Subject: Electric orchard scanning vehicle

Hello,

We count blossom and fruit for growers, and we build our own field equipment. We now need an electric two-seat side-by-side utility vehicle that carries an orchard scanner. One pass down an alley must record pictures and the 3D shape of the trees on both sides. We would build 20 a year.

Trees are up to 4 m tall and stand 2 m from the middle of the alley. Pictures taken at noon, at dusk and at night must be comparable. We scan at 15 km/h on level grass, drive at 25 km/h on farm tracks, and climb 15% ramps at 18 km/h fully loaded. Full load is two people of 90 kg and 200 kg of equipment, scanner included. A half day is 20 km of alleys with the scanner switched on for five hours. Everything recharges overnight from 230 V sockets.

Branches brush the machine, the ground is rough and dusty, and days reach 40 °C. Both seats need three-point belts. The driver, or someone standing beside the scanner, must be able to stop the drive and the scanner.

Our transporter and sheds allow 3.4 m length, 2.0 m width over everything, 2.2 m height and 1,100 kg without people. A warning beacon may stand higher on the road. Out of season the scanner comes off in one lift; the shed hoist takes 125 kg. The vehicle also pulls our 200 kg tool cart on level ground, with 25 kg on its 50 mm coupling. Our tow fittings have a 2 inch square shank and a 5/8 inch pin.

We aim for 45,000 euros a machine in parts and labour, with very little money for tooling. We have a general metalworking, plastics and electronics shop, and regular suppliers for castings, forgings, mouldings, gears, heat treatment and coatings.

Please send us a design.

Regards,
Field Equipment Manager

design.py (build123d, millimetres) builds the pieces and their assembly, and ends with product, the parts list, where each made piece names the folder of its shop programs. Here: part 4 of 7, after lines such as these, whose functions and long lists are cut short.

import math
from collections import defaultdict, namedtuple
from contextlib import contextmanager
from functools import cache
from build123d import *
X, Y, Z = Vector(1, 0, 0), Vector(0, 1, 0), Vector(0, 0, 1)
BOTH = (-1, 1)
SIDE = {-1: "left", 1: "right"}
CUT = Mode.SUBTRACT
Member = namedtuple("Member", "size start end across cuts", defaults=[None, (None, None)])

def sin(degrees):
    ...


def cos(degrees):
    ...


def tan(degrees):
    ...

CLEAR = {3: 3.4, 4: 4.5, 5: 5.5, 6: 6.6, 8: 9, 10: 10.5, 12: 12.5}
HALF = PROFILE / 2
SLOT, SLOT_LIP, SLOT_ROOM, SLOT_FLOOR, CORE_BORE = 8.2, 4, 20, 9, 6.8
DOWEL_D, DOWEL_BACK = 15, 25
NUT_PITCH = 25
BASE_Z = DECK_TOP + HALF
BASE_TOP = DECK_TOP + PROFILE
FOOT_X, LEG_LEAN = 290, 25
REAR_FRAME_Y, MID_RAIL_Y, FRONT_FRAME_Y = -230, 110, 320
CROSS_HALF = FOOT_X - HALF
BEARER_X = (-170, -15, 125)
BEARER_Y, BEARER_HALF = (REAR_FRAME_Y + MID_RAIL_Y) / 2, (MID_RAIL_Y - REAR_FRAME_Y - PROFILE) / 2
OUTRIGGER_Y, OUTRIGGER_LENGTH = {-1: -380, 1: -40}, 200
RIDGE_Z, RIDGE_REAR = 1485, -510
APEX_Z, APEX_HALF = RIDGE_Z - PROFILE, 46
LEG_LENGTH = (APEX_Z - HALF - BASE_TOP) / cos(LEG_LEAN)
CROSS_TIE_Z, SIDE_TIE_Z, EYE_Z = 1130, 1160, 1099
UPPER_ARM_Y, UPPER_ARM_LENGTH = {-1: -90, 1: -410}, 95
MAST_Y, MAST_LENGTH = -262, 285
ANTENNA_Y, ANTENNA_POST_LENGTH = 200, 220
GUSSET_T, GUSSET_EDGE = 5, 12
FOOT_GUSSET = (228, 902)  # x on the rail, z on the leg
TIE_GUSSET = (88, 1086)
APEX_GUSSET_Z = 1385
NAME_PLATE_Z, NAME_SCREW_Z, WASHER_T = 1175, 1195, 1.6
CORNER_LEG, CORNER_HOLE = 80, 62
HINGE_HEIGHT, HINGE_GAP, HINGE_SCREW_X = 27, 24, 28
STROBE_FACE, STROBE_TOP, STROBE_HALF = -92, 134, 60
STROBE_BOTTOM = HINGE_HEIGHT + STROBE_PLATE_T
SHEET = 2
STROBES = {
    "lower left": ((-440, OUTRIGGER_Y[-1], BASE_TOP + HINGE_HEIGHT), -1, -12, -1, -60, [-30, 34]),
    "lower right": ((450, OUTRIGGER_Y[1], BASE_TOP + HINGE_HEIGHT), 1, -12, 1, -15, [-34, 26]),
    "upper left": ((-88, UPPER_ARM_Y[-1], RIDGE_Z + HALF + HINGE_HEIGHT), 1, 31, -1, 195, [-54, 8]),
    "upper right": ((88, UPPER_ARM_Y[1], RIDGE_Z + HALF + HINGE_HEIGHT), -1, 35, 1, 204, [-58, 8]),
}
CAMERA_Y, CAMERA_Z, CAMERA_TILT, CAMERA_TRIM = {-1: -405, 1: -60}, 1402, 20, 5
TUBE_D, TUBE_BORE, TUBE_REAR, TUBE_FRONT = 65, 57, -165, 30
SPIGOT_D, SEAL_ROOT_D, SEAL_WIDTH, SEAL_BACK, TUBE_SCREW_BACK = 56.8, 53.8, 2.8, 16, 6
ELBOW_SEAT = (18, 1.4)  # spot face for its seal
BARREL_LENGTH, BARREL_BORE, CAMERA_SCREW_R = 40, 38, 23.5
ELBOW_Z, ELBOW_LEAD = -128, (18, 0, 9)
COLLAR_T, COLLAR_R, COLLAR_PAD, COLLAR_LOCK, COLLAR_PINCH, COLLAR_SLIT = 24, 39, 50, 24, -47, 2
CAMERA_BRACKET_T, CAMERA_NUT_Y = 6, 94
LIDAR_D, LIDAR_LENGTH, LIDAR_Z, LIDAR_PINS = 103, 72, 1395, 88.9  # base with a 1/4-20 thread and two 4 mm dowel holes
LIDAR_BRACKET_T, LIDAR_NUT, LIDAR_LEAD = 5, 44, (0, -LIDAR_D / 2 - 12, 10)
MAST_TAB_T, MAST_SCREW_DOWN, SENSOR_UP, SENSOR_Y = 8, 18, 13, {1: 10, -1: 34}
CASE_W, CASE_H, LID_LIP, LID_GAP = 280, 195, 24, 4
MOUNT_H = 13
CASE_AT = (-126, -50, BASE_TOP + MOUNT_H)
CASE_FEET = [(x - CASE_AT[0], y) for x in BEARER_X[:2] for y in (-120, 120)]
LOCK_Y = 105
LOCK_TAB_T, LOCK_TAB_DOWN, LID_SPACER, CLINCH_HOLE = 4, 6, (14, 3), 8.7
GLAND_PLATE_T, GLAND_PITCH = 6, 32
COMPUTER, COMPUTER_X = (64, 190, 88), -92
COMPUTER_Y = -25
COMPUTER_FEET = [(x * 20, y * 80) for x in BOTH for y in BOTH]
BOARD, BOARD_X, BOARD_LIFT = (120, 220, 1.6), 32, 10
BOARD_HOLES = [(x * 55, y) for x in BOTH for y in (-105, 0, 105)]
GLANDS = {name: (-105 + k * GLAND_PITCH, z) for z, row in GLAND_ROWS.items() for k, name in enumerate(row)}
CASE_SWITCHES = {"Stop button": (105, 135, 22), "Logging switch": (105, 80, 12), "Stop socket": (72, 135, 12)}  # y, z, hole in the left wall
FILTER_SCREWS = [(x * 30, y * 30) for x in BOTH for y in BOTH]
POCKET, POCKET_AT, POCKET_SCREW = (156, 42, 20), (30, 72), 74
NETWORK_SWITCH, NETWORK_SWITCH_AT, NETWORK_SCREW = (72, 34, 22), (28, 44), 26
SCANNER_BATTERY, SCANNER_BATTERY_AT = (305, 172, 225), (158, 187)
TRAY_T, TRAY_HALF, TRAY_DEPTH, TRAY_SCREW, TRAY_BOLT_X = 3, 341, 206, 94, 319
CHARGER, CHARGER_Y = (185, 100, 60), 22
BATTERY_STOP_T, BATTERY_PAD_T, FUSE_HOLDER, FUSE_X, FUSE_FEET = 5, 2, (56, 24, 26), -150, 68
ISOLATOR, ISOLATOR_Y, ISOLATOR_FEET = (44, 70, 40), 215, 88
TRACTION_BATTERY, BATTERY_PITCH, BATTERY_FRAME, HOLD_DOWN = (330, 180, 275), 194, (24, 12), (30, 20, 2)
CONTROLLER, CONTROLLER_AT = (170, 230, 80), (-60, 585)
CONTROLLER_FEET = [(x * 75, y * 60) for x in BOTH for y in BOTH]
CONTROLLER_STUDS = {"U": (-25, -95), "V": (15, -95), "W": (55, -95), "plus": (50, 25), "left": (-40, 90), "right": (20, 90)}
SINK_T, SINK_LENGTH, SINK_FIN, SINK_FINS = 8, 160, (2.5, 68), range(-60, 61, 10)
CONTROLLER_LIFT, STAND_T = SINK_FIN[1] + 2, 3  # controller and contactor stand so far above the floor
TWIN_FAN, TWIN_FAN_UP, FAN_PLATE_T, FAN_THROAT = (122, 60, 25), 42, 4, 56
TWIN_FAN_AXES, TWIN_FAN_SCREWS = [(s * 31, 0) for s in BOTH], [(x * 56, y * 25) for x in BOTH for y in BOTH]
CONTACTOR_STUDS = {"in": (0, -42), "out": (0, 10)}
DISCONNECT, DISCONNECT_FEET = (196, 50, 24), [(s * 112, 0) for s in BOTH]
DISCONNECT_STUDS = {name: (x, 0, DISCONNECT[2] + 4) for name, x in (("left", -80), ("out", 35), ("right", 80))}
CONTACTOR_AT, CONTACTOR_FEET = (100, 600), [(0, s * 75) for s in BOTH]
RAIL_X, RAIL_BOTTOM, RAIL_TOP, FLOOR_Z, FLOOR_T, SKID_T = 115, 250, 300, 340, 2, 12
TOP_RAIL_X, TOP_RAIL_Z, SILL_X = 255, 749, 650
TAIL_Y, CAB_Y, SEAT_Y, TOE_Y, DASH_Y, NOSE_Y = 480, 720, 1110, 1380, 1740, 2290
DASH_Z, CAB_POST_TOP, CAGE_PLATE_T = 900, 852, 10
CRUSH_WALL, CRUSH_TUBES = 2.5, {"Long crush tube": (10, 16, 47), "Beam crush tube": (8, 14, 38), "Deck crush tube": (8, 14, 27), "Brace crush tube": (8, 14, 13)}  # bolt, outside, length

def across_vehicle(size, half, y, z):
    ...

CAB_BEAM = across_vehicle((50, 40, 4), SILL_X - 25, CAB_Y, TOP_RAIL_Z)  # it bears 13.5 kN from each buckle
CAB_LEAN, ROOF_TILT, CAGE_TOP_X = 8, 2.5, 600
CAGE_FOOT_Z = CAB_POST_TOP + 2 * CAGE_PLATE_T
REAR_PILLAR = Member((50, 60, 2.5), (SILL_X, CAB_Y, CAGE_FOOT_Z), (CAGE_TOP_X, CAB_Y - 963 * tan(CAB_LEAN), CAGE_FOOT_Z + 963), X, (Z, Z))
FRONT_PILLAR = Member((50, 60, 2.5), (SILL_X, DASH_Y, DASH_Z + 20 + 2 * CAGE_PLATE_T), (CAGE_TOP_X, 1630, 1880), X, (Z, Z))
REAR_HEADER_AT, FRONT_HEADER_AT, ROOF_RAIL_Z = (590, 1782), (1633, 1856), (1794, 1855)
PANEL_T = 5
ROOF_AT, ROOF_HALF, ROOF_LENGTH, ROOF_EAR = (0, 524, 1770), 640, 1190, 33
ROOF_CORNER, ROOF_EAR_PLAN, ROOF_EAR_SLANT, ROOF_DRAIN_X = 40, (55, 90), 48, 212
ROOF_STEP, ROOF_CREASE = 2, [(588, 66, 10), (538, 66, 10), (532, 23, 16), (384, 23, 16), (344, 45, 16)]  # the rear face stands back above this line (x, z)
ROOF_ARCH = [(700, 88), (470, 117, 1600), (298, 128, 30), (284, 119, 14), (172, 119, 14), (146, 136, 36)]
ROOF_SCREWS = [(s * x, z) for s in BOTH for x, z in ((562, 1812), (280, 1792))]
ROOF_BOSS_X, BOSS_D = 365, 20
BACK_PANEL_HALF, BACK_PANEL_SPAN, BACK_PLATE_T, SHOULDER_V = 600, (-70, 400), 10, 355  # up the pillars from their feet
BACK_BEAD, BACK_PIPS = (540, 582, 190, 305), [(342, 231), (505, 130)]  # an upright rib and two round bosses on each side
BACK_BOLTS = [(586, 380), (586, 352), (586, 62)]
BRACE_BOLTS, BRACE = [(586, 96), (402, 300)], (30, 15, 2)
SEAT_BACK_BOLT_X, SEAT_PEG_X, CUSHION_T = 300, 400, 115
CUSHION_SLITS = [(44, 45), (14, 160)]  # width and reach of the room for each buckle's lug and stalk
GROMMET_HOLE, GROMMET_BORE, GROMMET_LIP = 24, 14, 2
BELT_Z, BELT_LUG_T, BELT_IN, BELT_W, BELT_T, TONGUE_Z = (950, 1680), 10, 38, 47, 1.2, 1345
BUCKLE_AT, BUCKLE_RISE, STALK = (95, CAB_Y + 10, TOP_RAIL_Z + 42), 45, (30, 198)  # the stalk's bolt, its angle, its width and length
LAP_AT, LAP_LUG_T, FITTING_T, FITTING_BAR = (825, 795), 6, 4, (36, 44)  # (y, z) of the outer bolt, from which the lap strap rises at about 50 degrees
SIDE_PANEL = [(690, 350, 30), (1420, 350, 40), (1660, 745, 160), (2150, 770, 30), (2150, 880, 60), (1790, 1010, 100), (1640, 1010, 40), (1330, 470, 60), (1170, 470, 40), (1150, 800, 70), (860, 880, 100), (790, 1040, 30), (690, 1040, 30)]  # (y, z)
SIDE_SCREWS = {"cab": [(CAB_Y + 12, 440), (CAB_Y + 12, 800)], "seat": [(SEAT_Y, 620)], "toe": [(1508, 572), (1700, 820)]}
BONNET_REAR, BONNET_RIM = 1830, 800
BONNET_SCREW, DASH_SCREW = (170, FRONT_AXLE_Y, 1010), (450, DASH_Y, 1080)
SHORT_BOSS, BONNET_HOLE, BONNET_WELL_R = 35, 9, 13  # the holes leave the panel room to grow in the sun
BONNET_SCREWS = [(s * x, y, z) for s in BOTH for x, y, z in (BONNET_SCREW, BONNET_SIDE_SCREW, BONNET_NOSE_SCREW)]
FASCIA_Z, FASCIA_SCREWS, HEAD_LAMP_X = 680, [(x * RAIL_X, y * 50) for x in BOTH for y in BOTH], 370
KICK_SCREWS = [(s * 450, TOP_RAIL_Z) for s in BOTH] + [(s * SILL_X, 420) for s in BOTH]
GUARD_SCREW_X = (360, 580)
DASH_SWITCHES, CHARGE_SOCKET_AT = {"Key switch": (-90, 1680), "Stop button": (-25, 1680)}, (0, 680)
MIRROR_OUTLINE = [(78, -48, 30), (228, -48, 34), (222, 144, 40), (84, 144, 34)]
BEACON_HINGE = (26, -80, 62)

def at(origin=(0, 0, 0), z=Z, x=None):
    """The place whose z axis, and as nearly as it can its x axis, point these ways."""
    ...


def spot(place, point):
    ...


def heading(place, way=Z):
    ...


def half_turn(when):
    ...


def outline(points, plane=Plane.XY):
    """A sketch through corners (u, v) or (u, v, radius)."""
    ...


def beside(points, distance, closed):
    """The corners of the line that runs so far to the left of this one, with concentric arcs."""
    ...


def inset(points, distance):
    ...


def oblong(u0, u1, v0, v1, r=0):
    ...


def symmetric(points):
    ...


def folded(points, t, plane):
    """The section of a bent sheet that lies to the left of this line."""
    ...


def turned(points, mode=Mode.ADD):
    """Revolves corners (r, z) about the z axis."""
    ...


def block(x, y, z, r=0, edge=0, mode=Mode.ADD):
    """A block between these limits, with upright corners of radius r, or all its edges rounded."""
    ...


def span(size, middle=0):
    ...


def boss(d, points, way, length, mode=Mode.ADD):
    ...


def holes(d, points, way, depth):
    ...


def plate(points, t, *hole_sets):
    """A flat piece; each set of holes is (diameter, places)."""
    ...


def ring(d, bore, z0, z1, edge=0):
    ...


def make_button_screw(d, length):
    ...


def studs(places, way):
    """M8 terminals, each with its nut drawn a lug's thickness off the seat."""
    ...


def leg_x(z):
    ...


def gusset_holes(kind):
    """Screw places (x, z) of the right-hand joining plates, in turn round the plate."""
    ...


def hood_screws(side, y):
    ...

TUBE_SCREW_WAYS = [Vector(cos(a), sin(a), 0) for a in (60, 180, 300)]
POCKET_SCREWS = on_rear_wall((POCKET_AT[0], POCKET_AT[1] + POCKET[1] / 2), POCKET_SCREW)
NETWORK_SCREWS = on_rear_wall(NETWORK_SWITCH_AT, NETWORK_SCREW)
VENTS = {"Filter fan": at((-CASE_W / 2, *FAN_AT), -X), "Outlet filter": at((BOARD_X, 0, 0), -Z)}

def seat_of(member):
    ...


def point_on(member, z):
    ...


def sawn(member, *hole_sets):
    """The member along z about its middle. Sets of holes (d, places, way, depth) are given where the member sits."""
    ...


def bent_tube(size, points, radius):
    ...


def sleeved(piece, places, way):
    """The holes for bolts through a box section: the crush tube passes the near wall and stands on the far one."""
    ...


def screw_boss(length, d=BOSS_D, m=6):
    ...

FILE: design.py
def make_motor_controller():
    w, length, h = CONTROLLER
    with BuildPart() as controller:
        block(span(w), span(length), (0, 12), r=6)
        block(span(w - 36), span(length - 6), (12, h - 6), r=10)
        studs([(*p, h) for p in CONTROLLER_STUDS.values()], Z)
        holes(CLEAR[6], CONTROLLER_FEET, Z, 12)
    return controller.part


def sink_section():
    w, h = SINK_FIN
    fins = [(x + u, v) for x in SINK_FINS for u, v in ((-w / 2, SINK_T), (-w / 2, SINK_T + h), (w / 2, SINK_T + h), (w / 2, SINK_T))]
    left, right = span(CONTROLLER[0])
    return outline([(left, 0), (left, SINK_T), *fins, (right, SINK_T), (right, 0)])


def make_heat_sink():
    """A length of finned extrusion under the controller. It stands above the floor, out of the mud, and the fans blow rearward through its open channels."""
    with BuildPart() as sink:
        extrude(sink_section(), SINK_LENGTH / 2, both=True)
        holes(CLEAR[6], [(x, 0, y) for x, y in CONTROLLER_FEET], Y, SINK_T)
    return sink.part


def make_controller_post():
    return screw_boss(CONTROLLER_LIFT)


def make_fan_plate():
    """It stands on the floor across the front of the fins."""
    w, h, _ = TWIN_FAN
    return plate(symmetric([(w / 2 + 4, -TWIN_FAN_UP), (w / 2 + 4, h / 2 + 4, 4)]), FAN_PLATE_T, (FAN_THROAT, TWIN_FAN_AXES), (4, TWIN_FAN_SCREWS))


def make_controller_fan():
    """The two impellers and their guards are drawn as one with the frame"""
    w, h, t = TWIN_FAN
    with BuildPart() as fan:
        block(span(w), span(h), (0, t), r=4)
        holes(FAN_THROAT, TWIN_FAN_AXES, Z, t)
        holes(CLEAR[4], TWIN_FAN_SCREWS, Z, t)
        boss(26, [(*p, 2) for p in TWIN_FAN_AXES], Z, t - 2)
        with Locations(*[(*p, t / 2 - 1) for p in TWIN_FAN_AXES]), PolarLocations(18, 7):
            Box(16, 1.2, 18, rotation=(40, 0, 0))
        with Locations((0, 0, t - 1)), GridLocations(0, 7, 1, 6):
            Box(w - 2, 1.6, 2)
    return fan.part

def make_contactor_stand():
    half = CONTACTOR_FEET[1][1] + 20
    with BuildPart() as stand:
        extrude(folded([(half, -CONTROLLER_LIFT), (half, 0), (-half, 0), (-half, -CONTROLLER_LIFT)], STAND_T, Plane.YZ), 28, both=True)
        holes(CLEAR[6], CONTACTOR_FEET, -Z, STAND_T)
    return stand.part


def make_disconnect():
    length, w, h = DISCONNECT
    with BuildPart() as switch:
        block(span(length), span(w), (0, h), r=8)
        block(span(length + 50), span(HOLD_DOWN[0]), (0, 6), r=6)
        boss(44, [(-22, 0, h)], Z, 8)
        block(span(46, -22), span(12), (h + 8, h + 28), r=4)
        studs(list(DISCONNECT_STUDS.values()), Z)
        holes(CLEAR[8], DISCONNECT_FEET, Z, 6)
    return switch.part


def make_contactor():
    with BuildPart() as contactor:
        block(span(56), span(170), (0, 12), r=6)
        block(span(56), span(120), (12, CONTROLLER[2] - 6), r=8)
        studs([(*p, CONTROLLER[2]) for p in CONTACTOR_STUDS.values()], Z)
        holes(CLEAR[6], CONTACTOR_FEET, Z, 12)
    return contactor.part


# ---- Cage
def butted(size, pillar, place):
    """A tube across the vehicle between the leaning inner faces of a pair of pillars."""
    normal = heading(seat_of(pillar), X)
    end = Plane(Vector(pillar.start) - normal * 25, z_dir=normal).intersect(Axis((0, *place), X))
    return across_vehicle(size, end.X, *place)._replace(cuts=[(s * normal.X, normal.Y, normal.Z) for s in BOTH])


def on_pillar(pillar, z):
    return at(point_on(pillar, z), heading(seat_of(pillar)))


REAR_HEADER = butted((40, 90, 2), REAR_PILLAR, REAR_HEADER_AT)
FRONT_HEADER = butted((40, 40, 2), FRONT_PILLAR, FRONT_HEADER_AT)
ROOF_RAIL = Member((40, 40, 2), spot(on_pillar(REAR_PILLAR, ROOF_RAIL_Z[0]), Y * 30), spot(on_pillar(FRONT_PILLAR, ROOF_RAIL_Z[1]), Y * -30), X, [heading(seat_of(p), Y) for p in (REAR_PILLAR, FRONT_PILLAR)])
CAB_BACK = Pos(0, CAB_Y, CAGE_FOOT_Z) * Rot(90 + CAB_LEAN, 0, 0) * Pos(0, 0, 14)  # y up the pillars, z rearward
SHOULDER_BEAM = across_vehicle((40, 40, 2), 570, SHOULDER_V, -BACK_PLATE_T - 20)
ROOF = Pos(ROOF_AT) * Rot(ROOF_TILT, 0, 0)
ROOF_FRONT_SCREW = spot(ROOF.inverse(), (ROOF_BOSS_X, FRONT_HEADER_AT[0], FRONT_HEADER_AT[1] + 20))


def make_right_rear_pillar():
    return sawn(REAR_PILLAR)


def make_left_rear_pillar():
    return mirror(make_right_rear_pillar(), Plane.YZ)


def make_right_front_pillar():
    return sawn(FRONT_PILLAR)


def make_left_front_pillar():
    return mirror(make_right_front_pillar(), Plane.YZ)


def make_rear_header():
    return sawn(REAR_HEADER)


def make_front_header():
    return sawn(FRONT_HEADER, (4, [(s * ROOF_BOSS_X, *FRONT_HEADER_AT) for s in BOTH], Z, 20))


def make_roof_rail():
    return sawn(ROOF_RAIL)


def make_roof_boss():
    return screw_boss(REAR_HEADER_AT[0] - 20 - ROOF_AT[1] - PANEL_T)


def make_back_plate():
    """It is welded along the pillar, and takes the back panel and the brace."""
    pillar = on_pillar(REAR_PILLAR, CAGE_FOOT_Z)
    (x0, v0, _), (x1, v1, _) = (spot(CAB_BACK.inverse() * pillar, (-25, 0, s)) for s in (20, 402))
    return plate([(x0, v0), (x1, v1), (380, v1, 8), (380, 280, 8), (540, 280, 30), (560, v0, 8)], BACK_PLATE_T, (8, BACK_BOLTS + BRACE_BOLTS))


def make_shoulder_beam():
    return sawn(SHOULDER_BEAM, *sleeved("Beam crush tube", [(s * SEAT_BACK_BOLT_X, SHOULDER_V, -BACK_PLATE_T) for s in BOTH], -Z))


BRACE_WAY = (Vector(BRACE_BOLTS[1]) - Vector(BRACE_BOLTS[0])).normalized()
BACK_BRACE = Member(BRACE, *[Vector(*p, PANEL_T + BRACE[1] / 2) + BRACE_WAY * s * 14 for p, s in zip(BRACE_BOLTS, BOTH)], Z.cross(BRACE_WAY))


def make_back_brace():
    return sawn(BACK_BRACE, *sleeved("Brace crush tube", [(*p, PANEL_T + BRACE[1]) for p in BRACE_BOLTS], -Z))


def make_pillar_lug():
    return plate([(0, -26), (34, -26, 6), (34, 26, 6), (0, 26)], 6, (6, [(21, s * 14) for s in BOTH]))


GRAB_HANDLE = [(0, 0, -100), (-55, 0, -100), (-55, 0, 100), (0, 0, 100)]


def make_grab_handle():
    return bent_tube((16,), GRAB_HANDLE, 24)


def side_mirror():
    """The right-hand one, about the root of its lug."""
    with BuildPart() as housing:
        block((8, 50), (-8, 0), span(50))
        block((40, 110), (-20, -2), span(22), edge=5)
        extrude(outline(MIRROR_OUTLINE, Plane.XZ.offset(4)), 46)
        fillet(housing.faces().filter_by(Plane.XZ).sort_by(Axis.Y)[0].edges(), 4)
        extrude(outline(inset(MIRROR_OUTLINE, 8), Plane.XZ.offset(50)), -8, mode=CUT)
        holes(CLEAR[6], [(21, 0, s * 14) for s in BOTH], -Y, 8)
    return housing.part


def make_right_mirror():
    return side_mirror()


def make_left_mirror():
    return mirror(side_mirror(), Plane.YZ)


def make_mirror_glass():
    with BuildPart() as glass:
        extrude(outline(inset(MIRROR_OUTLINE, 9.5), Plane.XZ), 1, both=True)
    return glass.part


def make_mirror_pad():
    with BuildPart() as pad:
        extrude(outline(inset(MIRROR_OUTLINE, 10), Plane.XZ), 1, both=True)
    return pad.part


def make_beacon_base():
    x, y, z = -BEACON_HINGE[0], *BEACON_HINGE[1:]
    with BuildPart() as base:
        block((-52, -8), (-8, 0), span(50))
        block((-52, -34), (y + 22, 0), (-20, 24))
        block((-52, -20), (y + 12, y + 24), (-20, z))
        boss(66, [(x, y + 12, z)], Y, 12)
        boss(16, [(x, y + 12, z)], -Y, 24.2)
        boss(30, [(x, y - 12.1, z)], -Y, 8)
        holes(CLEAR[6], [(-21, 0, s * 14) for s in BOTH], -Y, 8)
        holes(13, [(-21, -8, s * 14) for s in BOTH], -Y, 80)
    return base.part


def make_beacon_mast():
    """It hangs folded down, about its hinge."""
    with BuildPart() as mast:
        turned([(0, -20), (9, -20), (9, -285), (24, -292), (46, -296), (46, -316), (0, -316)])
        turned([(0, -432), (46, -432), (46, -448, 4), (0, -448)])
        boss(6, [(41 * cos(a), 41 * sin(a), -316) for a in range(0, 360, 60)], -Z, 116)
        for z in (-355, -395):
            turned(oblong(37, 45, z - 2, z + 2))
        boss(66, [(0, -12, 0)], Y, 24)
        holes(16.1, [(0, -12, 0)], Y, 24)
    return mast.part


def make_beacon_lens():
    return ring(68, 0, -432, -316)


def make_beacon_rest():
    with BuildPart() as rest:
        block((-52, -8), (-33, 0), span(50), r=3)
        holes(CLEAR[6], [(-21, 0, s * 14) for s in BOTH], -Y, 8)
        holes(13, [(-21, -8, s * 14) for s in BOTH], -Y, 25)
    return rest.part


# ---- Body panels, drawn from hot sheet over a plug. Each plug(wall) is the solid that lies so far inside the panel's skin.
SKIRT, RIM_R = 12, 11  # the plugs run on below the trim line


def hump(corners, height, draft, edge, wall, base=-SKIRT, crown=None):
    """A drafted, round-edged hump on an outline at z = 0. A crown is a solid whose top it takes."""
    with BuildPart() as plug:
        loft([outline(inset(corners, wall / cos(draft) + z * tan(draft)), Plane.XY.offset(z)) for z in (base, height - wall)], ruled=True)
        if crown:
            add(crown, mode=Mode.INTERSECT)
        tops = [e for face in plug.faces() if face.normal_at().Z > 0.7 for e in face.edges()]
        fillet([e for e in tops if tops.count(e) == 1], edge - wall)
    return plug.part


def dent(corners, floor, top, draft, wall):
    """A drafted hollow whose floor has this outline."""
    with BuildPart() as hollow:
        loft([outline(inset(corners, -wall / cos(draft) - (z - floor) * tan(draft)), Plane.XY.offset(z)) for z in (floor - wall, top)], ruled=True)
    return hollow.part


def screw_well(x, y, floor, depth, wall, seat=9):
    r = seat + wall * tan(35)
    return Pos(x, y, floor - wall) * Solid.make_cone(r, r + depth * tan(20), depth)


def groove(half_section, length, wall):
    with BuildPart() as hollow:
        extrude(outline(inset(symmetric(half_section), -wall), Plane.XZ.offset(60)), -length)
    return hollow.part


def sunk(shape, hollows, wall):
    """The shape with these hollows, and their rims rounded."""
    with BuildPart() as form:
        add(shape)
        add(hollows, mode=CUT)
        fillet(form.edges(Select.NEW), RIM_R - wall)
    return form.part


def panel(plug, x=(-2000, 2000), y=(-3000, 3000)):
    """The skin on a plug, trimmed at z = 0 and to these limits."""
    with BuildPart() as skin:
        add(plug(0))
        add(plug(PANEL_T), mode=CUT)
        block(x, y, (0, 500), mode=Mode.INTERSECT)
    return skin.part


def roof_plug(wall):
    plan = oblong(-ROOF_HALF, ROOF_HALF, ROOF_STEP, ROOF_LENGTH, ROOF_CORNER)
    with BuildPart() as arch:
        extrude(outline(inset(symmetric([(700, -200), *ROOF_ARCH]), wall), Plane.XZ.offset(100)), -ROOF_LENGTH - 200)
    hollows = [Pos(s * ROOF_DRAIN_X, 0, 70) * Rot(24, 0, 0) * groove([(8, 0, 6), (22, 90)], 300, wall) for s in BOTH]
    hollows += [Pos(s * ROOF_BOSS_X, *tuple(ROOF_FRONT_SCREW)[1:]) * Rot(-ROOF_TILT, 0, 0) * screw_well(0, 0, PANEL_T, 65, wall) for s in BOTH]
    shell = sunk(hump(plan, 160, ROOF_TILT, 20, wall, -ROOF_EAR - SKIRT, arch.part), hollows, wall)
    band, rear, bevel = symmetric([(ROOF_CREASE[0][0], 1 - ROOF_EAR - SKIRT), *ROOF_CREASE]), Plane.XY.rotated((90 - ROOF_TILT, 0, 0)), 75
    with BuildPart() as plug:
        add(shell)
        loft([outline(inset(band, wall / cos(bevel) + z * tan(bevel)), rear.offset(z)) for z in (-wall - ROOF_STEP - 0.5, -wall)], ruled=True)
    return Pos(0, 0, ROOF_EAR) * plug.part


def make_roof():
    """Its rim is routed back, but for an ear over each rear pillar."""
    back, ear = (ROOF * Pos(0, 0, -ROOF_EAR)).inverse(), ROOF_HALF - ROOF_EAR_PLAN[0]
    with BuildPart() as roof:
        add(panel(roof_plug))
        extrude(outline(symmetric([(ear, 0), (ear - ROOF_EAR_SLANT, ROOF_EAR)]), Plane.XZ), 20, both=True, mode=CUT)
        block(span(2 * ROOF_HALF + 20), (ROOF_EAR_PLAN[1], ROOF_LENGTH + 20), (0, ROOF_EAR), mode=CUT)
        holes(7, [spot(back, (x, ROOF_AT[1] - 1, z)) for x, z in ROOF_SCREWS], heading(back, Y), PANEL_T + 2)
        holes(6, [spot(back, (s * ROOF_BOSS_X, *FRONT_HEADER_AT)) for s in BOTH], heading(back), 40)
    return roof.part


def back_panel_plug(wall):
    low, high = BACK_PANEL_SPAN
    notches = dent(symmetric([(375, 384, 30), (398, 356, 14), (452, 356, 14), (487, high + 30, 14)]), 21, 30, 45, wall)
    with BuildPart() as plug:
        block(span(2 * BACK_PANEL_HALF + 60), (low - 35, high + 80), (-SKIRT, PANEL_T - wall))
        add(sunk(hump(oblong(-568, 568, 322, high + 70, 24), 27, 15, RIM_R, wall), notches, wall))  # shoulder band
        add(hump(oblong(-548, 548, low - 28, 88, 28), 44, 15, RIM_R, wall))  # ledge
        add(hump(oblong(-440, 440, 142, 184, 20), 14, 25, RIM_R, wall))  # rib
        for x0, x1, v0, v1 in [BACK_BEAD, *[(*span(42, x), *span(42, v)) for x, v in BACK_PIPS]]:
            for s in BOTH:
                add(hump(oblong(s * x0, s * x1, v0, v1, 20), 14, 25, RIM_R, wall))
    return plug.part


def back_bolts(places):
    return [(s * x, v) for s in BOTH for x, v in places]


def make_back_panel():
    with BuildPart() as piece:
        add(panel(back_panel_plug, span(2 * BACK_PANEL_HALF), BACK_PANEL_SPAN))
        holes(CLEAR[8], back_bolts(BRACE_BOLTS), Z, PANEL_T)
        holes(CLEAR[12], back_bolts(BACK_BOLTS), Z, PANEL_T)
    return piece.part


def make_panel_screw():
    """Its shoulder takes the preload, so the panel doesn't creep."""
    with BuildPart() as screw:
        add(make_button_screw(8, PANEL_T + 10))
        turned([(0, -PANEL_T), (5.5, -PANEL_T), (5.5, 0), (8.5, 0), (8.5, 1), (0, 1)])
    return screw.part


SIDE_SCREW_PLACES = [p for places in SIDE_SCREWS.values() for p in places]


def right_side_plug(wall):
    return sunk(hump(SIDE_PANEL, 22, 12, RIM_R, wall), [screw_well(y, z, PANEL_T, 25, wall) for y, z in SIDE_SCREW_PLACES], wall)


def left_side_plug(wall):
    return mirror(right_side_plug(wall), Plane.YZ)


@cache
def make_right_side_panel():
    with BuildPart() as piece:
        add(panel(right_side_plug))
        holes(6, SIDE_SCREW_PLACES, Z, PANEL_T)
    return piece.part


def make_left_side_panel():
    return mirror(make_right_side_panel(), Plane.YZ)


BONNET_SEATS = [(x, y - BONNET_REAR, z - BONNET_RIM) for x, y, z in BONNET_SCREWS]


def bonnet_plug(wall):
    dome = Pos(0, -415, -2305) * Rot(90, 0, 0) * Solid.make_sphere(2600 - wall)
    plan = symmetric([(672, -110, 110), (672, 340, 220), (490, 555, 160)])
    return sunk(hump(plan, 300, 8, 36, wall, crown=dome), [screw_well(*seat, 70, wall, BONNET_WELL_R) for seat in BONNET_SEATS], wall)


def make_bonnet():
    """It is screwed down at the rear, at both sides and at the nose."""
    with BuildPart() as piece:
        add(panel(bonnet_plug, y=(0, 700)))
        holes(BONNET_HOLE, BONNET_SEATS, -Z, PANEL_T)
    return piece.part


DASH_HEIGHT = DASH_SCREW[2] - DASH_Z - 21


def dash_plug(wall):
    return hump(symmetric([(330, -135, 300), (600, -165, 60), (600, BONNET_REAR - DASH_Y - 1, 60)]), DASH_HEIGHT, 6, 30, wall)


def make_dash():
    with BuildPart() as piece:
        add(panel(dash_plug))
        holes(7, [(s * DASH_SCREW[0], 0, DASH_HEIGHT) for s in BOTH], -Z, PANEL_T)
        holes(22.5, [(x, y - DASH_Y, DASH_HEIGHT) for x, y in DASH_SWITCHES.values()], -Z, PANEL_T)
    return piece.part


def fascia_plug(wall):
    grille = dent(symmetric([(195, -68, 20), (235, 68, 20)]), PANEL_T, 70, 14, wall)
    with BuildPart() as plug:
        add(sunk(hump(symmetric([(330, -118, 60), (500, -20, 50), (500, 118, 30)]), 55, 10, 14, wall), grille, wall))
        for v in (-18, 18):
            add(hump(oblong(-170, 170, v - 18, v + 18, 17.5), 18, 15, RIM_R, wall, PANEL_T - wall - 1))  # bars
    return plug.part


def make_fascia():
    with BuildPart() as piece:
        add(panel(fascia_plug))
        holes(6, FASCIA_SCREWS, Z, PANEL_T)
        holes(22.5, [(s * HEAD_LAMP_X, 35, 55) for s in BOTH], -Z, PANEL_T)
    return piece.part


def make_head_lamp():
    with BuildPart() as lamp:
        block(span(150), span(76), (0, 30), r=26)
        fillet(lamp.edges().group_by(Axis.Z)[-1], 10)
        boss(22, [(0, 0, 0)], -Z, 14)
    return lamp.part


def make_key_switch():
    with BuildPart() as switch:
        turned([(0, -40), (10, -40), (10, -14), (11, -14), (11, 0), (15, 0), (13, 5), (0, 5)])
        block(span(24), span(4), (5, 30), r=1.5)
    return switch.part


def make_kick_panel():
    return plate(oblong(*span(2 * SILL_X + 40), FLOOR_Z + 8, TOP_RAIL_Z + 16, 10), 3, (6, KICK_SCREWS), (22.5, [CHARGE_SOCKET_AT]))


def make_charge_socket():
    with BuildPart() as socket:
        turned([(0, -14), (11, -14), (11, 0), (17, 0), (17, 4), (15, 4), (15, 14, 3), (0, 14)])
    return socket.part


def make_mud_guard():
    return plate([(310, 270, 20), (690, 270, 30), (690, 755, 30), (310, 755, 20)], 4, (6, [(x, FLOOR_Z - 20) for x in GUARD_SCREW_X]))


def make_seat_grommet():
    r, bore = GROMMET_HOLE / 2 + 0.04, GROMMET_BORE / 2
    with BuildPart() as grommet:
        turned([(bore, -7), (r - 1.5, -7), (r, -4), (r, 0), (15, 0), (15, GROMMET_LIP), (bore + 1.5, GROMMET_LIP), (bore, 0)])
    return grommet.part


def make_seat_cushion():
    """The heads of its two pegs snap through rubber grommets."""
    neck = GROMMET_BORE / 2
    with BuildPart() as peg:
        turned([(0, GROMMET_LIP), (neck, GROMMET_LIP), (neck, -7), (neck + 0.8, -8), (neck + 0.8, -11), (neck - 3, -22), (0, -22)])
    with BuildPart() as cushion:
        block(span(1200), (CAB_Y - SEAT_Y + 4, 70), (0, CUSHION_T), r=30)
        fillet(cushion.edges().group_by(Axis.Z)[-1], 28)
        holes(32, [(s * SEAT_PEG_X, 0, 0) for s in BOTH], Z, GROMMET_LIP)
        for x in span(2 * BUCKLE_AT[0] + FITTING_T):
            for width, reach in CUSHION_SLITS:
                block(span(width, x), span(2 * reach, CAB_Y - SEAT_Y), (0, CUSHION_T), r=5, mode=CUT)
        with GridLocations(2 * SEAT_PEG_X, 0, 2, 1):
            add(peg.part)
    return cushion.part


def make_seat_back():
    with BuildPart() as back:
        extrude(outline(symmetric([(560, 50, 30), (560, 395, 30), (515, 442, 30)])), -95)
        fillet(back.edges().group_by(Axis.Z)[0], 25)
        for s in BOTH:
            block(span(95, s * 415), (408, 422), (-20, 0), r=4, mode=CUT)  # grips
        holes(8, [(s * SEAT_BACK_BOLT_X, SHOULDER_V) for s in BOTH], -Z, 20)
    return back.part


# ---- Seat belts, drawn stowed. About a bolt on the front of a rear pillar: y up the pillar, z forward
BELT_RISE = (point_on(REAR_PILLAR, BELT_Z[1]) - point_on(REAR_PILLAR, BELT_Z[0])).length
REEL_TOP, GUIDE_BAR, TONGUE_UP = 100, (-36, 9, 8), TONGUE_Z - BELT_Z[0]  # the bar: y, z, diameter
REEL_BOTTOM, REEL_DEPTH = 22, 56
TONGUE_OUT = GUIDE_BAR[1] + (GUIDE_BAR[2] + BELT_T) / 2


def make_belt_lug():
    return plate(oblong(-20, BELT_IN + 18, *span(50), 8), BELT_LUG_T, (10, [(0, 0)]))


def make_buckle_lug():
    """About the middle of the cab beam, which it hooks round. The belt pulls in its plane"""
    (front, top, _), bolt = (size / 2 for size in CAB_BEAM.size), (BUCKLE_AT[1] - CAB_Y, BUCKLE_AT[2] - TOP_RAIL_Z)
    rear, under, crown = -front - 18, -top - 0.5, bolt[1] + 18
    corners = [(rear, under - 16, 10), (15, under - 16, 6), (15, under), (-front, under), (-front, top), (front, top), (front, crown, 14), (-10, crown, 14), (rear, top + 10, 10)]
    return plate(corners, BELT_LUG_T, (10, [bolt]))


def make_lap_lug():
    """About its bolt. It is lapped on the seat rail's inner wall, and the belt pulls in its plane"""
    foot, top = (TOP_RAIL_Z + z - LAP_AT[1] for z in (-10, 20))
    return plate(symmetric([(60, foot, 5), (60, top, 8), (14, 18, 14)]), LAP_LUG_T, (CLEAR[10], [(0, 0)]))


def make_belt_retractor():
    with BuildPart() as reel:
        block(span(36), (-16, 30), (0, 4), r=8)
        block(span(58), (REEL_BOTTOM, REEL_TOP), (0, REEL_DEPTH), edge=3)
        holes(CLEAR[10], [(0, 0)], Z, 4)
    return reel.part


def make_belt_guide():
    y, z, d = GUIDE_BAR
    with BuildPart() as guide:
        extrude(outline(symmetric([(31, y + 10, 3), (12, 16, 10)])), 4)
        for s in BOTH:
            block(span(5, s * (BELT_W / 2 + 3)), (y - 7, y + 14), (0, z + 6), r=2)
        boss(d, [(-BELT_W / 2 - 2, y, z)], X, BELT_W + 4)
        holes(CLEAR[10], [(0, 0)], Z, 4)
    return guide.part


def make_belt_end_fitting():
    """It swings on the lap bolt, and the webbing is sewn round its bar"""
    low, high = FITTING_BAR
    with BuildPart() as fitting:
        add(plate(symmetric([(14, -17, 12), (BELT_W / 2 + 8, low - 12, 8), (BELT_W / 2 + 8, high, 6)]), FITTING_T, (CLEAR[10], [(0, 0)])))
        block(span(BELT_W + 1), (low - 4, low), (0, FITTING_T), mode=CUT)
    return fitting.part


@cache
def make_right_belt_webbing():
    """From the reel over the guide, down through the tongue and past the reel, and with a quarter twist to the end fitting."""
    (y, z, d), (low, high), steps = GUIDE_BAR, FITTING_BAR, 6
    fall = [(TONGUE_UP, TONGUE_OUT), (TONGUE_UP - 20, TONGUE_OUT), (REEL_TOP + 4, REEL_DEPTH + 3), (REEL_BOTTOM, REEL_DEPTH + 3)]
    fitting = belt_anchor(1, BELT_Z[0]).inverse() * lap_anchor(1)
    start, finish = Vector(0, *fall[-1]), spot(fitting, (0, high + BELT_T, FITTING_T / 2))
    shares = [k / steps for k in range(steps + 1)]
    twist = [Plane(at(start + (finish - start) * f, Y * (1 - f) + heading(fitting, Y) * f, X * cos(90 * f) + heading(fitting, X) * sin(90 * f))) for f in shares]
    with BuildPart() as eye:
        block(span(BELT_W), (low - BELT_T, high + BELT_T), (-BELT_T, FITTING_T + BELT_T))
        block(span(BELT_W), FITTING_BAR, (0, FITTING_T), mode=CUT)
    with BuildPart() as webbing:
        for size, mode in ((d + 2 * BELT_T, Mode.ADD), (d, CUT)):
            block(span(BELT_W), (REEL_TOP, BELT_RISE + y), span(size, z), mode=mode)
            boss(size, [(-BELT_W / 2, BELT_RISE + y, z)], X, BELT_W, mode)
        block(span(BELT_W), (REEL_TOP, TONGUE_UP), (z, REEL_DEPTH), mode=CUT)
        extrude(outline(beside(fall, BELT_T / 2, False) + beside(fall, -BELT_T / 2, False)[::-1], Plane.YZ), BELT_W / 2, both=True)
        loft([outline(oblong(*span(BELT_W), *span(BELT_T)), plane) for plane in twist])
        add(fitting * eye.part)
    return webbing.part


def make_left_belt_webbing():
    return mirror(make_right_belt_webbing(), Plane.YZ)


def make_belt_tongue():
    with BuildPart() as tongue:
        block(span(BELT_W + 12), span(26), span(10), edge=2)
        extrude(outline(symmetric([(20, 0), (11, 32, 6), (11, 66, 7)]), Plane.XY.offset(2)), 3)
        block(span(BELT_W + 0.2), span(26), span(BELT_T), mode=CUT)
        block(span(10), (44, 57), (2, 5), r=1, mode=CUT)
    return tongue.part


def make_belt_buckle():
    """Its straight stalk points at the hip through a slit in the cushion, so the belt only pulls it"""
    (w, length), middle = STALK, FITTING_T / 2
    with BuildPart() as buckle:
        block(span(w), (-16, length + 16), (0, FITTING_T), r=w / 2 - 1)
        block(span(46), (length, length + 70), span(28, middle), edge=3)
        block(span(24), (length + 34, length + 70), span(4, middle), mode=CUT)
        holes(CLEAR[10], [(0, 0)], Z, FITTING_T)
    return buckle.part


# ---- Assembly: where each copy sits, what it moves with, what joins it, and when it goes in
PLACES, BODIES, JOINS, ORDER = defaultdict(list), {"chassis": []}, [], []
JOINTS, LOOPS, COUPLES, SPRINGS, STOPS = [], [], [], [], []
BENCH = [(ORDER, "chassis")]


def xyz(vector):
    return [round(v, 5) for v in Vector(vector)]


def copy_of(piece, place, body=None, **joins):
    """A new copy. Each further word is a kind of join, with the copy or copies that it is joined to."""
    PLACES[piece].append(place)
    name = f"{piece}-{len(PLACES[piece])}"
    BODIES.setdefault(body or BENCH[-1][1], []).append(name)
    JOINS.extend([name, other, kind] for kind, others in joins.items() for other in ([others] if isinstance(others, str) else others))
    return name


def step(names, *moves, **words):
    """A step of the order; the moves lead from the copies' place outward."""
    if len(moves) == 1:
        words.update({"from": xyz(moves[0].normalized()), "travel": round(moves[0].length)})
    elif moves:
        words["path"] = [xyz(move) for move in moves]
    BENCH[-1][0].append({"put": list(names), **words})
    return names


def put(piece, place, *moves, body=None, **joins):
    """One copy in a step of its own. It comes along its own z axis unless moves are given."""
    return step([copy_of(piece, place, body, **joins)], *(moves or [heading(place) * 60]))[0]


# Screws without a lock nut go in with thread locker, and those through a sealed wall with thread sealant; these are not listed as joins
def fasten(piece, points, way, frame=Location(), body=None, onward=(), **joins):
    """Like fasteners at these points of a frame, with their heads toward way. onward: further moves, out of a narrow place."""
    length = float(piece.rpartition("x")[2]) if piece[-1].isdigit() and "x" in piece else CRUSH_TUBES.get(piece, [15])[-1]
    return step([copy_of(piece, frame * at(p, way), body, **joins) for p in points], heading(frame, way) * (length + 5), *onward)


def bolt_through(m, length, points, way, grip, frame=Location(), body=None, kind="Bolt", onward=()):
    """Each bolt stands two pitches or more out of its lock nut."""
    fasten(f"{kind} M{m}x{length}", points, way, frame, body, onward)
    step([copy_of(f"Lock nut M{m}", frame * at(Vector(p) - way * grip, -way), body) for p in points], heading(frame, -way) * max(length - grip + 3, 20))


def fasten_over(under, height, piece, points, way, frame=Location()):
    """A washer or crush tube at each point, and the fastener whose head sits so much higher."""
    fasten(under, points, way, frame)
    fasten(piece, [Vector(p) + way * height for p in points], way, frame)


@contextmanager
def group(name, *moves, body=None):
    """What is put inside is built aside, and then comes in as one."""
    BENCH.append(([], body or BENCH[-1][1]))
    yield
    steps, _ = BENCH.pop()
    BENCH[-1][0].append({"group": name, "steps": steps})
    step(["@" + name], *moves)


def joint(name, kind, on, moves, point, axis, limits=None, **words):
    JOINTS.append({"name": name, "type": kind, "on": on, "moves": moves, "at": xyz(point), "axis": xyz(axis), **({"range": limits} if limits else {}), **words})


def loop(first, second, point, axis, **words):
    LOOPS.append({"between": [first, second], "at": xyz(point), "axis": xyz(axis), **words})


CASE = Pos(CASE_AT)
MAST_TOP = Pos(0, MAST_Y, RIDGE_Z + HALF + MAST_LENGTH)
ANTENNA = Pos(0, ANTENNA_Y, RIDGE_Z + HALF + ANTENNA_POST_LENGTH)
LIDAR = at((0, RIDGE_REAR, LIDAR_Z), -Y)
TRAY = Pos(0, SCANNER_BATTERY_AT[1], BASE_TOP)
BATTERY_BAR = TRAY * Pos(0, 0, TRAY_T + SCANNER_BATTERY[2] + BATTERY_PAD_T)
FUSE_SEAT = BATTERY_BAR * Pos(FUSE_X, 0, TRAY_T)
CHARGER_SEAT = Pos((BEARER_X[2] + FOOT_X) / 2, CHARGER_Y, BASE_TOP)
POCKET_SEAT = CASE * at((POCKET_AT[0], -CASE_W / 2, POCKET_AT[1]), -Y)
DRIVE_SEAT = POCKET_SEAT * Pos(0, 3, 3.5)
NETWORK_SEAT = CASE * at((NETWORK_SWITCH_AT[0], -CASE_W / 2, NETWORK_SWITCH_AT[1]), -Y)
ELBOW = at((0, TUBE_D / 2 - ELBOW_SEAT[1], ELBOW_Z), Y, Z)
FRAMES = ((REAR_FRAME_Y, 1), (FRONT_FRAME_Y, -1))  # each A-frame, and the way (y) that its plates face


def leg_frame(side, y, z=BASE_TOP):
    """On a leg's middle line: z up the leg, x outward."""
    return at((side * leg_x(z), y, z), (-side * sin(LEG_LEAN), 0, cos(LEG_LEAN)), X * side)


ISOLATOR_SEAT = leg_frame(1, ISOLATOR_Y, SIDE_TIE_Z) * Pos(0, 0, HALF)
# name: the kind of strap, the bar that it is wound round, and its place, with y toward the cables
STRAPS = {
    "left leg": ("Cable strap", "Leg-1", leg_frame(-1, REAR_FRAME_Y, 1000) * Rot(0, 0, 90)),
    "right leg": ("Cable strap", "Leg-2", leg_frame(1, REAR_FRAME_Y, 985)),
    "left tie": ("Cable strap", "Cross tie-1", at((-45, REAR_FRAME_Y, CROSS_TIE_Z), X, -Y)),
    "right tie": ("Cable strap", "Cross tie-1", at((45, REAR_FRAME_Y, CROSS_TIE_Z), X, -Y)),
    "head": ("Bundle strap", "Leg-2", leg_frame(1, REAR_FRAME_Y, 1255)),
    "ridge": ("Cable strap", "Ridge-1", at((0, 90, RIDGE_Z), Y, Z)),
    "mast": ("Cable strap", "Mast-1", Pos(0, MAST_Y, RIDGE_Z + 95)),
    "mast top": ("Cable strap", "Mast-1", Pos(0, MAST_Y, RIDGE_Z + 215)),
    "upper left leg": ("Cable strap", "Leg-1", leg_frame(-1, REAR_FRAME_Y, 1255) * half_turn(True)),
}


def strobe_frame(name):
    place, lights, tilt, *_ = STROBES[name]
    return Pos(place) * half_turn(lights > 0) * Rot(0, tilt, 0)


def camera_mount(looks):
    return Pos(0, CAMERA_Y[looks], CAMERA_Z) * half_turn(looks > 0)


def camera_frame(looks):
    return camera_mount(looks) * at(z=(-cos(CAMERA_TILT), 0, sin(CAMERA_TILT)), x=Y)


def gland_for(cable):
    return "Narrow cable gland" if cable in ("drive", "antenna") else "Twin cable gland" if cable in ("triggers", "sensors") else "Cable gland"


def scanner_battery_seat(side):
    return TRAY * Pos(side * SCANNER_BATTERY_AT[0], 0, TRAY_T) * half_turn(True)


def slide_nuts(along, travel, *nuts):
    """Slot nuts (piece, point on the bar's middle line, face) slide in from the bar's end."""
    step([copy_of(piece, at(Vector(p) + face * HALF, face, along)) for piece, p, face in nuts], along * travel)


def connect(point, along, face):
    """A bar that starts at this point is drawn against the bar behind it by a screw in a cross dowel."""
    put("Cross dowel", at(Vector(point) + along * DOWEL_BACK + face * HALF, face, along), face * 35)
    fasten("Cap screw M6x60", [Vector(point) - along * (HALF + SLOT_FLOOR)], -along)


def build_side_rail(s):
    x, y = s * FOOT_X, OUTRIGGER_Y[s]
    root, braced = Vector(x + s * HALF, y, BASE_Z), Y * -s
    with group(f"{SIDE[s]} rail", X * s * 60):
        put(f"{SIDE[s].title()} base rail", at((x, 0, BASE_Z), Y))
        tops = [*span(2 * TRAY_SCREW, SCANNER_BATTERY_AT[1]), *([CHARGER_Y] if s > 0 else [])]
        slide_nuts(Y, 700, *[("Slot nut", (x, v, BASE_Z), Z) for v in tops], ("Slot nut", (x, y - s * (HALF + CORNER_HOLE), BASE_Z), X * s))
        put("Outrigger", at(root, X * s))
        connect(root, X * s, -Y)
        hinge_x = STROBES[f"lower {SIDE[s]}"][0][0]
        slide_nuts(X * s, OUTRIGGER_LENGTH, ("Slot nut", root + X * s * CORNER_HOLE, braced), ("Slot nut", (hinge_x, y, BASE_Z), Z))
        corner = at(root + braced * HALF, -Z, X * s)
        put("Corner bracket", corner, Z * 50)
        fasten("Button screw M6x14", [(CORNER_HOLE, 5, 0)], Y, corner)
        fasten("Button screw M6x14", [(5, CORNER_HOLE, 0)], X, corner)


def build_base():
    put("Cross rail", at((0, REAR_FRAME_Y, BASE_Z), X), Z * 60)
    slide_nuts(X, 2 * CROSS_HALF, *[("Double slot nut", (s * FOOT_GUSSET[0], REAR_FRAME_Y, BASE_Z), Y) for s in BOTH])
    for x in BEARER_X:
        put("Equipment rail", at((x, BEARER_Y, BASE_Z), Y))
        connect((x, REAR_FRAME_Y + HALF, BASE_Z), Y, X)
        tops = [CASE_AT[1] + v for u, v in CASE_FEET if CASE_AT[0] + u == x] or [CHARGER_Y]
        slide_nuts(Y, 2 * BEARER_HALF, *[("Slot nut", (x, y, BASE_Z), Z) for y in tops])
    put("Cross rail", at((0, MID_RAIL_Y, BASE_Z), X), Y * 60)
    for x in BEARER_X:
        connect((x, MID_RAIL_Y - HALF, BASE_Z), -Y, X)
    for s in BOTH:
        build_side_rail(s)
        if s < 0:
            put("Front cross rail", at((0, FRONT_FRAME_Y, BASE_Z), X))
            slide_nuts(X, 2 * CROSS_HALF, *[("Double slot nut", (x, FRONT_FRAME_Y, BASE_Z), -Y) for x in span(2 * FOOT_GUSSET[0])])
        for y, face in ((REAR_FRAME_Y, -Y), (MID_RAIL_Y, -Y), (FRONT_FRAME_Y, Y)):
            connect((s * CROSS_HALF, y, BASE_Z), X * -s, face)

def build_a_frame(y, facing):
    face = Y * facing

    def join_with(kind, side):
        places = [(side * x, y + facing * (HALF + GUSSET_T), z) for x, z in gusset_holes(kind)]
        middle = Vector(places[0]) - face * (GUSSET_T / 2)
        put(f"{kind.title()} plate", at(middle + Y * side * (GUSSET_T / 2), Y * -side, X * side), face * 20)
        fasten("Button screw M6x14", places, face)

    for s in BOTH:
        frame = leg_frame(s, y)
        put("Leg", frame, Z * 60)
        nuts = [("Double slot nut", z, face) for z in (FOOT_GUSSET[1], TIE_GUSSET[1], APEX_GUSSET_Z)] + [("Eye nut", EYE_Z, heading(frame, X))]
        nuts += [("Slot nut", NAME_SCREW_Z, -Y)] * (facing > 0)
        slide_nuts(heading(frame), LEG_LENGTH, *[(piece, leg_frame(s, y, z).position, way) for piece, z, way in nuts])
        join_with("foot", s)
    for piece, z, places in (("Cross tie", CROSS_TIE_Z, span(2 * TIE_GUSSET[0])), ("Apex block", APEX_Z, [0])):
        with group(f"{'rear' if facing > 0 else 'front'} {piece.lower()}", face * -60):
            put(piece, at((0, y, z), X, Z))
            slide_nuts(X, 300, *[("Double slot nut", (x, y, z), face) for x in places])
    for s in BOTH:
        join_with("tie", s)
        put("Eye bolt", leg_frame(s, y, EYE_Z) * at((HALF, 0, 0), X, Z) * Rot(0, 0, 0 if facing < 0 else 40 if s < 0 else -65))
    join_with("apex", 1)


def build_ridge():
    with group("ridge", Z * 60):
        put("Ridge", at((0, 0, RIDGE_Z), Y))
        under = [RIDGE_REAR + LIDAR_NUT, *[CAMERA_Y[s] - s * CAMERA_NUT_Y for s in BOTH]]
        for piece, y in (("Mast", MAST_Y), ("Antenna post", ANTENNA_Y)):
            put(piece, Pos(0, y, RIDGE_Z + HALF))
        slide_nuts(-Y, 450, *[("Double slot nut", (0, y, RIDGE_Z), -Z) for y in under])
        for y in (MAST_Y, ANTENNA_Y):
            connect((0, y, RIDGE_Z + HALF), Z, Y)
        for s in BOTH:
            root = (s * HALF, UPPER_ARM_Y[s], RIDGE_Z)
            put("Strobe arm", at(root, X * s))
            connect(root, X * s, -Y)
            slide_nuts(X * s, 60, ("Slot nut", (*STROBES[f"upper {SIDE[s]}"][0][:2], RIDGE_Z), Z))
    fasten("Cap screw M6x35", [(0, y, RIDGE_Z + SLOT_FLOOR) for y, _ in FRAMES], Z)
    slide_nuts(Z, 50, ("Slot nut", spot(MAST_TOP, (0, 0, -MAST_SCREW_DOWN)), -Y))
    put("Mast head", MAST_TOP)
    fasten("Button screw M6x16", [(0, -HALF - MAST_TAB_T, -MAST_SCREW_DOWN)], -Y, MAST_TOP)
    for s in BOTH:
        put("Light sensor", MAST_TOP * at((0, SENSOR_Y[s], SENSOR_UP), X * s))
        fasten("Sensor nut", [(-s * 15, SENSOR_Y[s], SENSOR_UP)], X * -s, MAST_TOP)
    put("Antenna", ANTENNA)


def build_lidar():
    with group("lidar", Z * -60):
        bracket = put("Lidar bracket", Pos(LIDAR.position))
        fasten("Dowel pin 4x10", [(x, 0, -LIDAR_BRACKET_T) for x in span(LIDAR_PINS)], Z, LIDAR, press=bracket)
        step([copy_of("Lidar housing", LIDAR), copy_of("Lidar window", LIDAR), copy_of("Lidar rotor", LIDAR, "lidar rotor")], Y * -30)
        put("Lidar screw", LIDAR * at((0, 0, -LIDAR_BRACKET_T), -Z))
    fasten("Button screw M6x14", [(0, y, RIDGE_Z - HALF - LIDAR_BRACKET_T) for y in span(NUT_PITCH, RIDGE_REAR + LIDAR_NUT)], -Z)
    joint("lidar", "hinge", "chassis", "lidar rotor", spot(LIDAR, Z * 38), Y)


def build_camera(looks):
    name, mount, frame = f"{SIDE[looks]} camera", camera_mount(looks), camera_frame(looks)
    front, rear = frame * Pos(0, 0, TUBE_FRONT), frame * at((0, 0, TUBE_REAR), -Z)
    bracket = put("Camera bracket", mount, Z * -60)
    fasten("Button screw M6x14", [(0, y, RIDGE_Z - HALF - CAMERA_Z - CAMERA_BRACKET_T) for y in span(NUT_PITCH, CAMERA_NUT_Y)], -Z, mount)
    with group(name, Z * -110, body=name):
        tube = put("Camera tube", frame)
        collar = put("Camera collar", frame, clamp=tube)
        fasten("Cap screw M5x25", [(COLLAR_PINCH, 12, 0)], Y, frame)
        put("Camera elbow", frame * ELBOW)
        with group(f"{name} head", heading(front) * 110):
            flange = front * Pos(0, 0, -BARREL_LENGTH)
            put("Camera", flange)
            step([copy_of("Lens", flange), copy_of("Lens glass", flange)], heading(flange) * 60)
            bezel = put("Camera bezel", front, heading(front) * 70)
            fasten("Cap screw M3x16", [(0, s * CAMERA_SCREW_R, -8) for s in BOTH], -Z, flange)
            put("Camera dome", front * Pos(0, 0, 3), glue=bezel)
            put("Camera seal", front * Pos(0, 0, -SEAL_BACK), heading(front) * -90)
        with group(f"{name} cap", heading(rear) * 40):
            put("Camera cap", rear)
            put("Camera seal", rear * Pos(0, 0, -SEAL_BACK), heading(rear) * -20)
            put("Camera breather", rear * Pos(0, 0, 22))
        for way in TUBE_SCREW_WAYS:
            fasten("Button screw M3x8", [way * (TUBE_D / 2) + Z * z for z in (TUBE_REAR + TUBE_SCREW_BACK, TUBE_FRONT - TUBE_SCREW_BACK)], way, frame)
    fasten("Button screw M6x16", [(COLLAR_PAD + CAMERA_BRACKET_T, y, 0) for y in (0, COLLAR_LOCK)], X, frame, name)
    joint(f"{name} tilt", "hinge", "chassis", name, spot(mount, Y * COLLAR_PAD), heading(mount, Y), [-CAMERA_TRIM, CAMERA_TRIM], holds_by=[collar, bracket])


def build_strobe(name):
    place, lights, tilt, lever_side, lever_angle, limits = STROBES[name]
    frame, hinge, body = strobe_frame(name), Pos(place) * half_turn(lever_side > 0), f"{name} strobe"
    fork = put("Hinge fork", hinge)
    fasten("Button screw M6x14", [(0, 0, 6 - HINGE_HEIGHT)], Z, hinge)
    with group(body, Z * 80, body=body):
        window = frame * at((STROBE_FACE + 10, 0, (STROBE_BOTTOM + STROBE_TOP) / 2), -X)
        step([copy_of("Strobe", frame), copy_of("Flash tube", window), copy_of("Strobe window", window)], Z * 60)
        put("Strobe plate", frame * Pos(0, 0, HINGE_HEIGHT), heading(frame) * -30)
        tongue = put("Hinge tongue", frame, heading(frame) * -30)
        fasten("Button screw M6x20", [(s * HINGE_SCREW_X, 0, HINGE_HEIGHT - 6) for s in BOTH], -Z, frame)
        put("Strobe shroud", frame, heading(frame) * 140)
        put(f"{SIDE[lights].title()} hood", frame, heading(frame) * 120)
        for s in BOTH:
            fasten("Button screw M4x12", hood_screws(s, STROBE_HALF + 2 * SHEET), Y * s, frame)
    put("Clamping lever", hinge * at((0, -HALF, 0), -Y) * Rot(0, 0, lever_angle), Y * lever_side * 45)
    joint(f"{body} tilt", "hinge", "chassis", body, place, heading(frame, Y), limits, holds_by=[tongue, fork])


def build_case():
    wall = CASE_W / 2
    fasten("Case mount", [(x, y, -MOUNT_H) for x, y in CASE_FEET], Z, CASE)
    with group("case", Z * 15, Y * 25, X * -400):
        case = put("Computer case", CASE)
        put("Gland plate", CASE * at((wall, 0, 0), X), weld=case)
        for s in BOTH:
            with group(f"{'front' if s > 0 else 'rear'} lock tab", Z * 60):
                tab = put("Lock tab", CASE * half_turn(s > 0) * Pos(0, SHEET - wall, CASE_H - LOCK_TAB_DOWN), weld=case)
                fasten("Clinch nut", [(0, s * LOCK_Y, CASE_H - LOCK_TAB_DOWN - LOCK_TAB_T)], -Z, CASE, press=tab)
        step([copy_of("Standoff", CASE * Pos(BOARD_X + x, y), press=case) for x, y in BOARD_HOLES], Z * -20)
        for piece in ("Cable gland", "Narrow cable gland", "Twin cable gland"):
            fasten(piece, [(wall + GLAND_PLATE_T, *p) for name, p in GLANDS.items() if gland_for(name) == piece], X, CASE)
        holder = put("Drive pocket", POCKET_SEAT)
        fasten("Tapping screw 2.9x9.5", POCKET_SCREWS, Y, CASE * Pos(0, SHEET, 0))
        drive = put("Data drive", DRIVE_SEAT, Z * 60)
        step([copy_of("Drive strap", POCKET_SEAT, tie=[holder, drive])], in_place="wound")
        put("Network switch", NETWORK_SEAT)
        step([copy_of("Button screw M3x8", CASE * Pos(0, SHEET, 0) * at(p, Y)) for p in NETWORK_SCREWS], Y * 60, Z * CASE_H)
        for piece, (y, z, d) in CASE_SWITCHES.items():
            put(piece, CASE * at((-wall, y, z), -X))
            put("Large panel nut" if d > 12 else "Small panel nut", CASE * at((SHEET - wall, y, z), X))
        computer = CASE * Pos(COMPUTER_X, COMPUTER_Y, 0)
        put("Computer", computer * Pos(0, 0, SHEET), Z * 220)
        fasten("Button screw M4x10", COMPUTER_FEET, -Z, computer)
        for piece, vent in VENTS.items():
            put(piece, CASE * vent)
            fasten("Button screw M3x8", [(*p, -SHEET) for p in FILTER_SCREWS], -Z, CASE * vent, onward=[X * 40, Z * CASE_H] * (piece == "Filter fan"))
        board = CASE * Pos(BOARD_X, 0, BOARD_LIFT)
        put("Trigger board", board, Z * 30, X * 44, Z * 190)
        fasten("Button screw M3x8", [(x, y, BOARD[2]) for x, y in BOARD_HOLES], Z, board)
    fasten("Button screw M6x8", [(x, y, SHEET) for x, y in CASE_FEET], Z, CASE)


def close_case():
    lid = CASE * at((0, 0, CASE_H + LID_GAP + SHEET), -Z)
    with group("lid", Z * 30, X * -350):
        cover = put("Case lid", lid)
        put("Lid gasket", lid * Pos(0, 0, SHEET), glue=cover, rests="Computer case-1")  # the locks squeeze it onto the rim
        fasten("Lid spacer", [(0, s * LOCK_Y, SHEET) for s in BOTH], Z, lid, glue=cover)
    step([copy_of("Lid lock", lid * at((0, s * LOCK_Y, 0), -Z)) for s in BOTH], Z * 25)
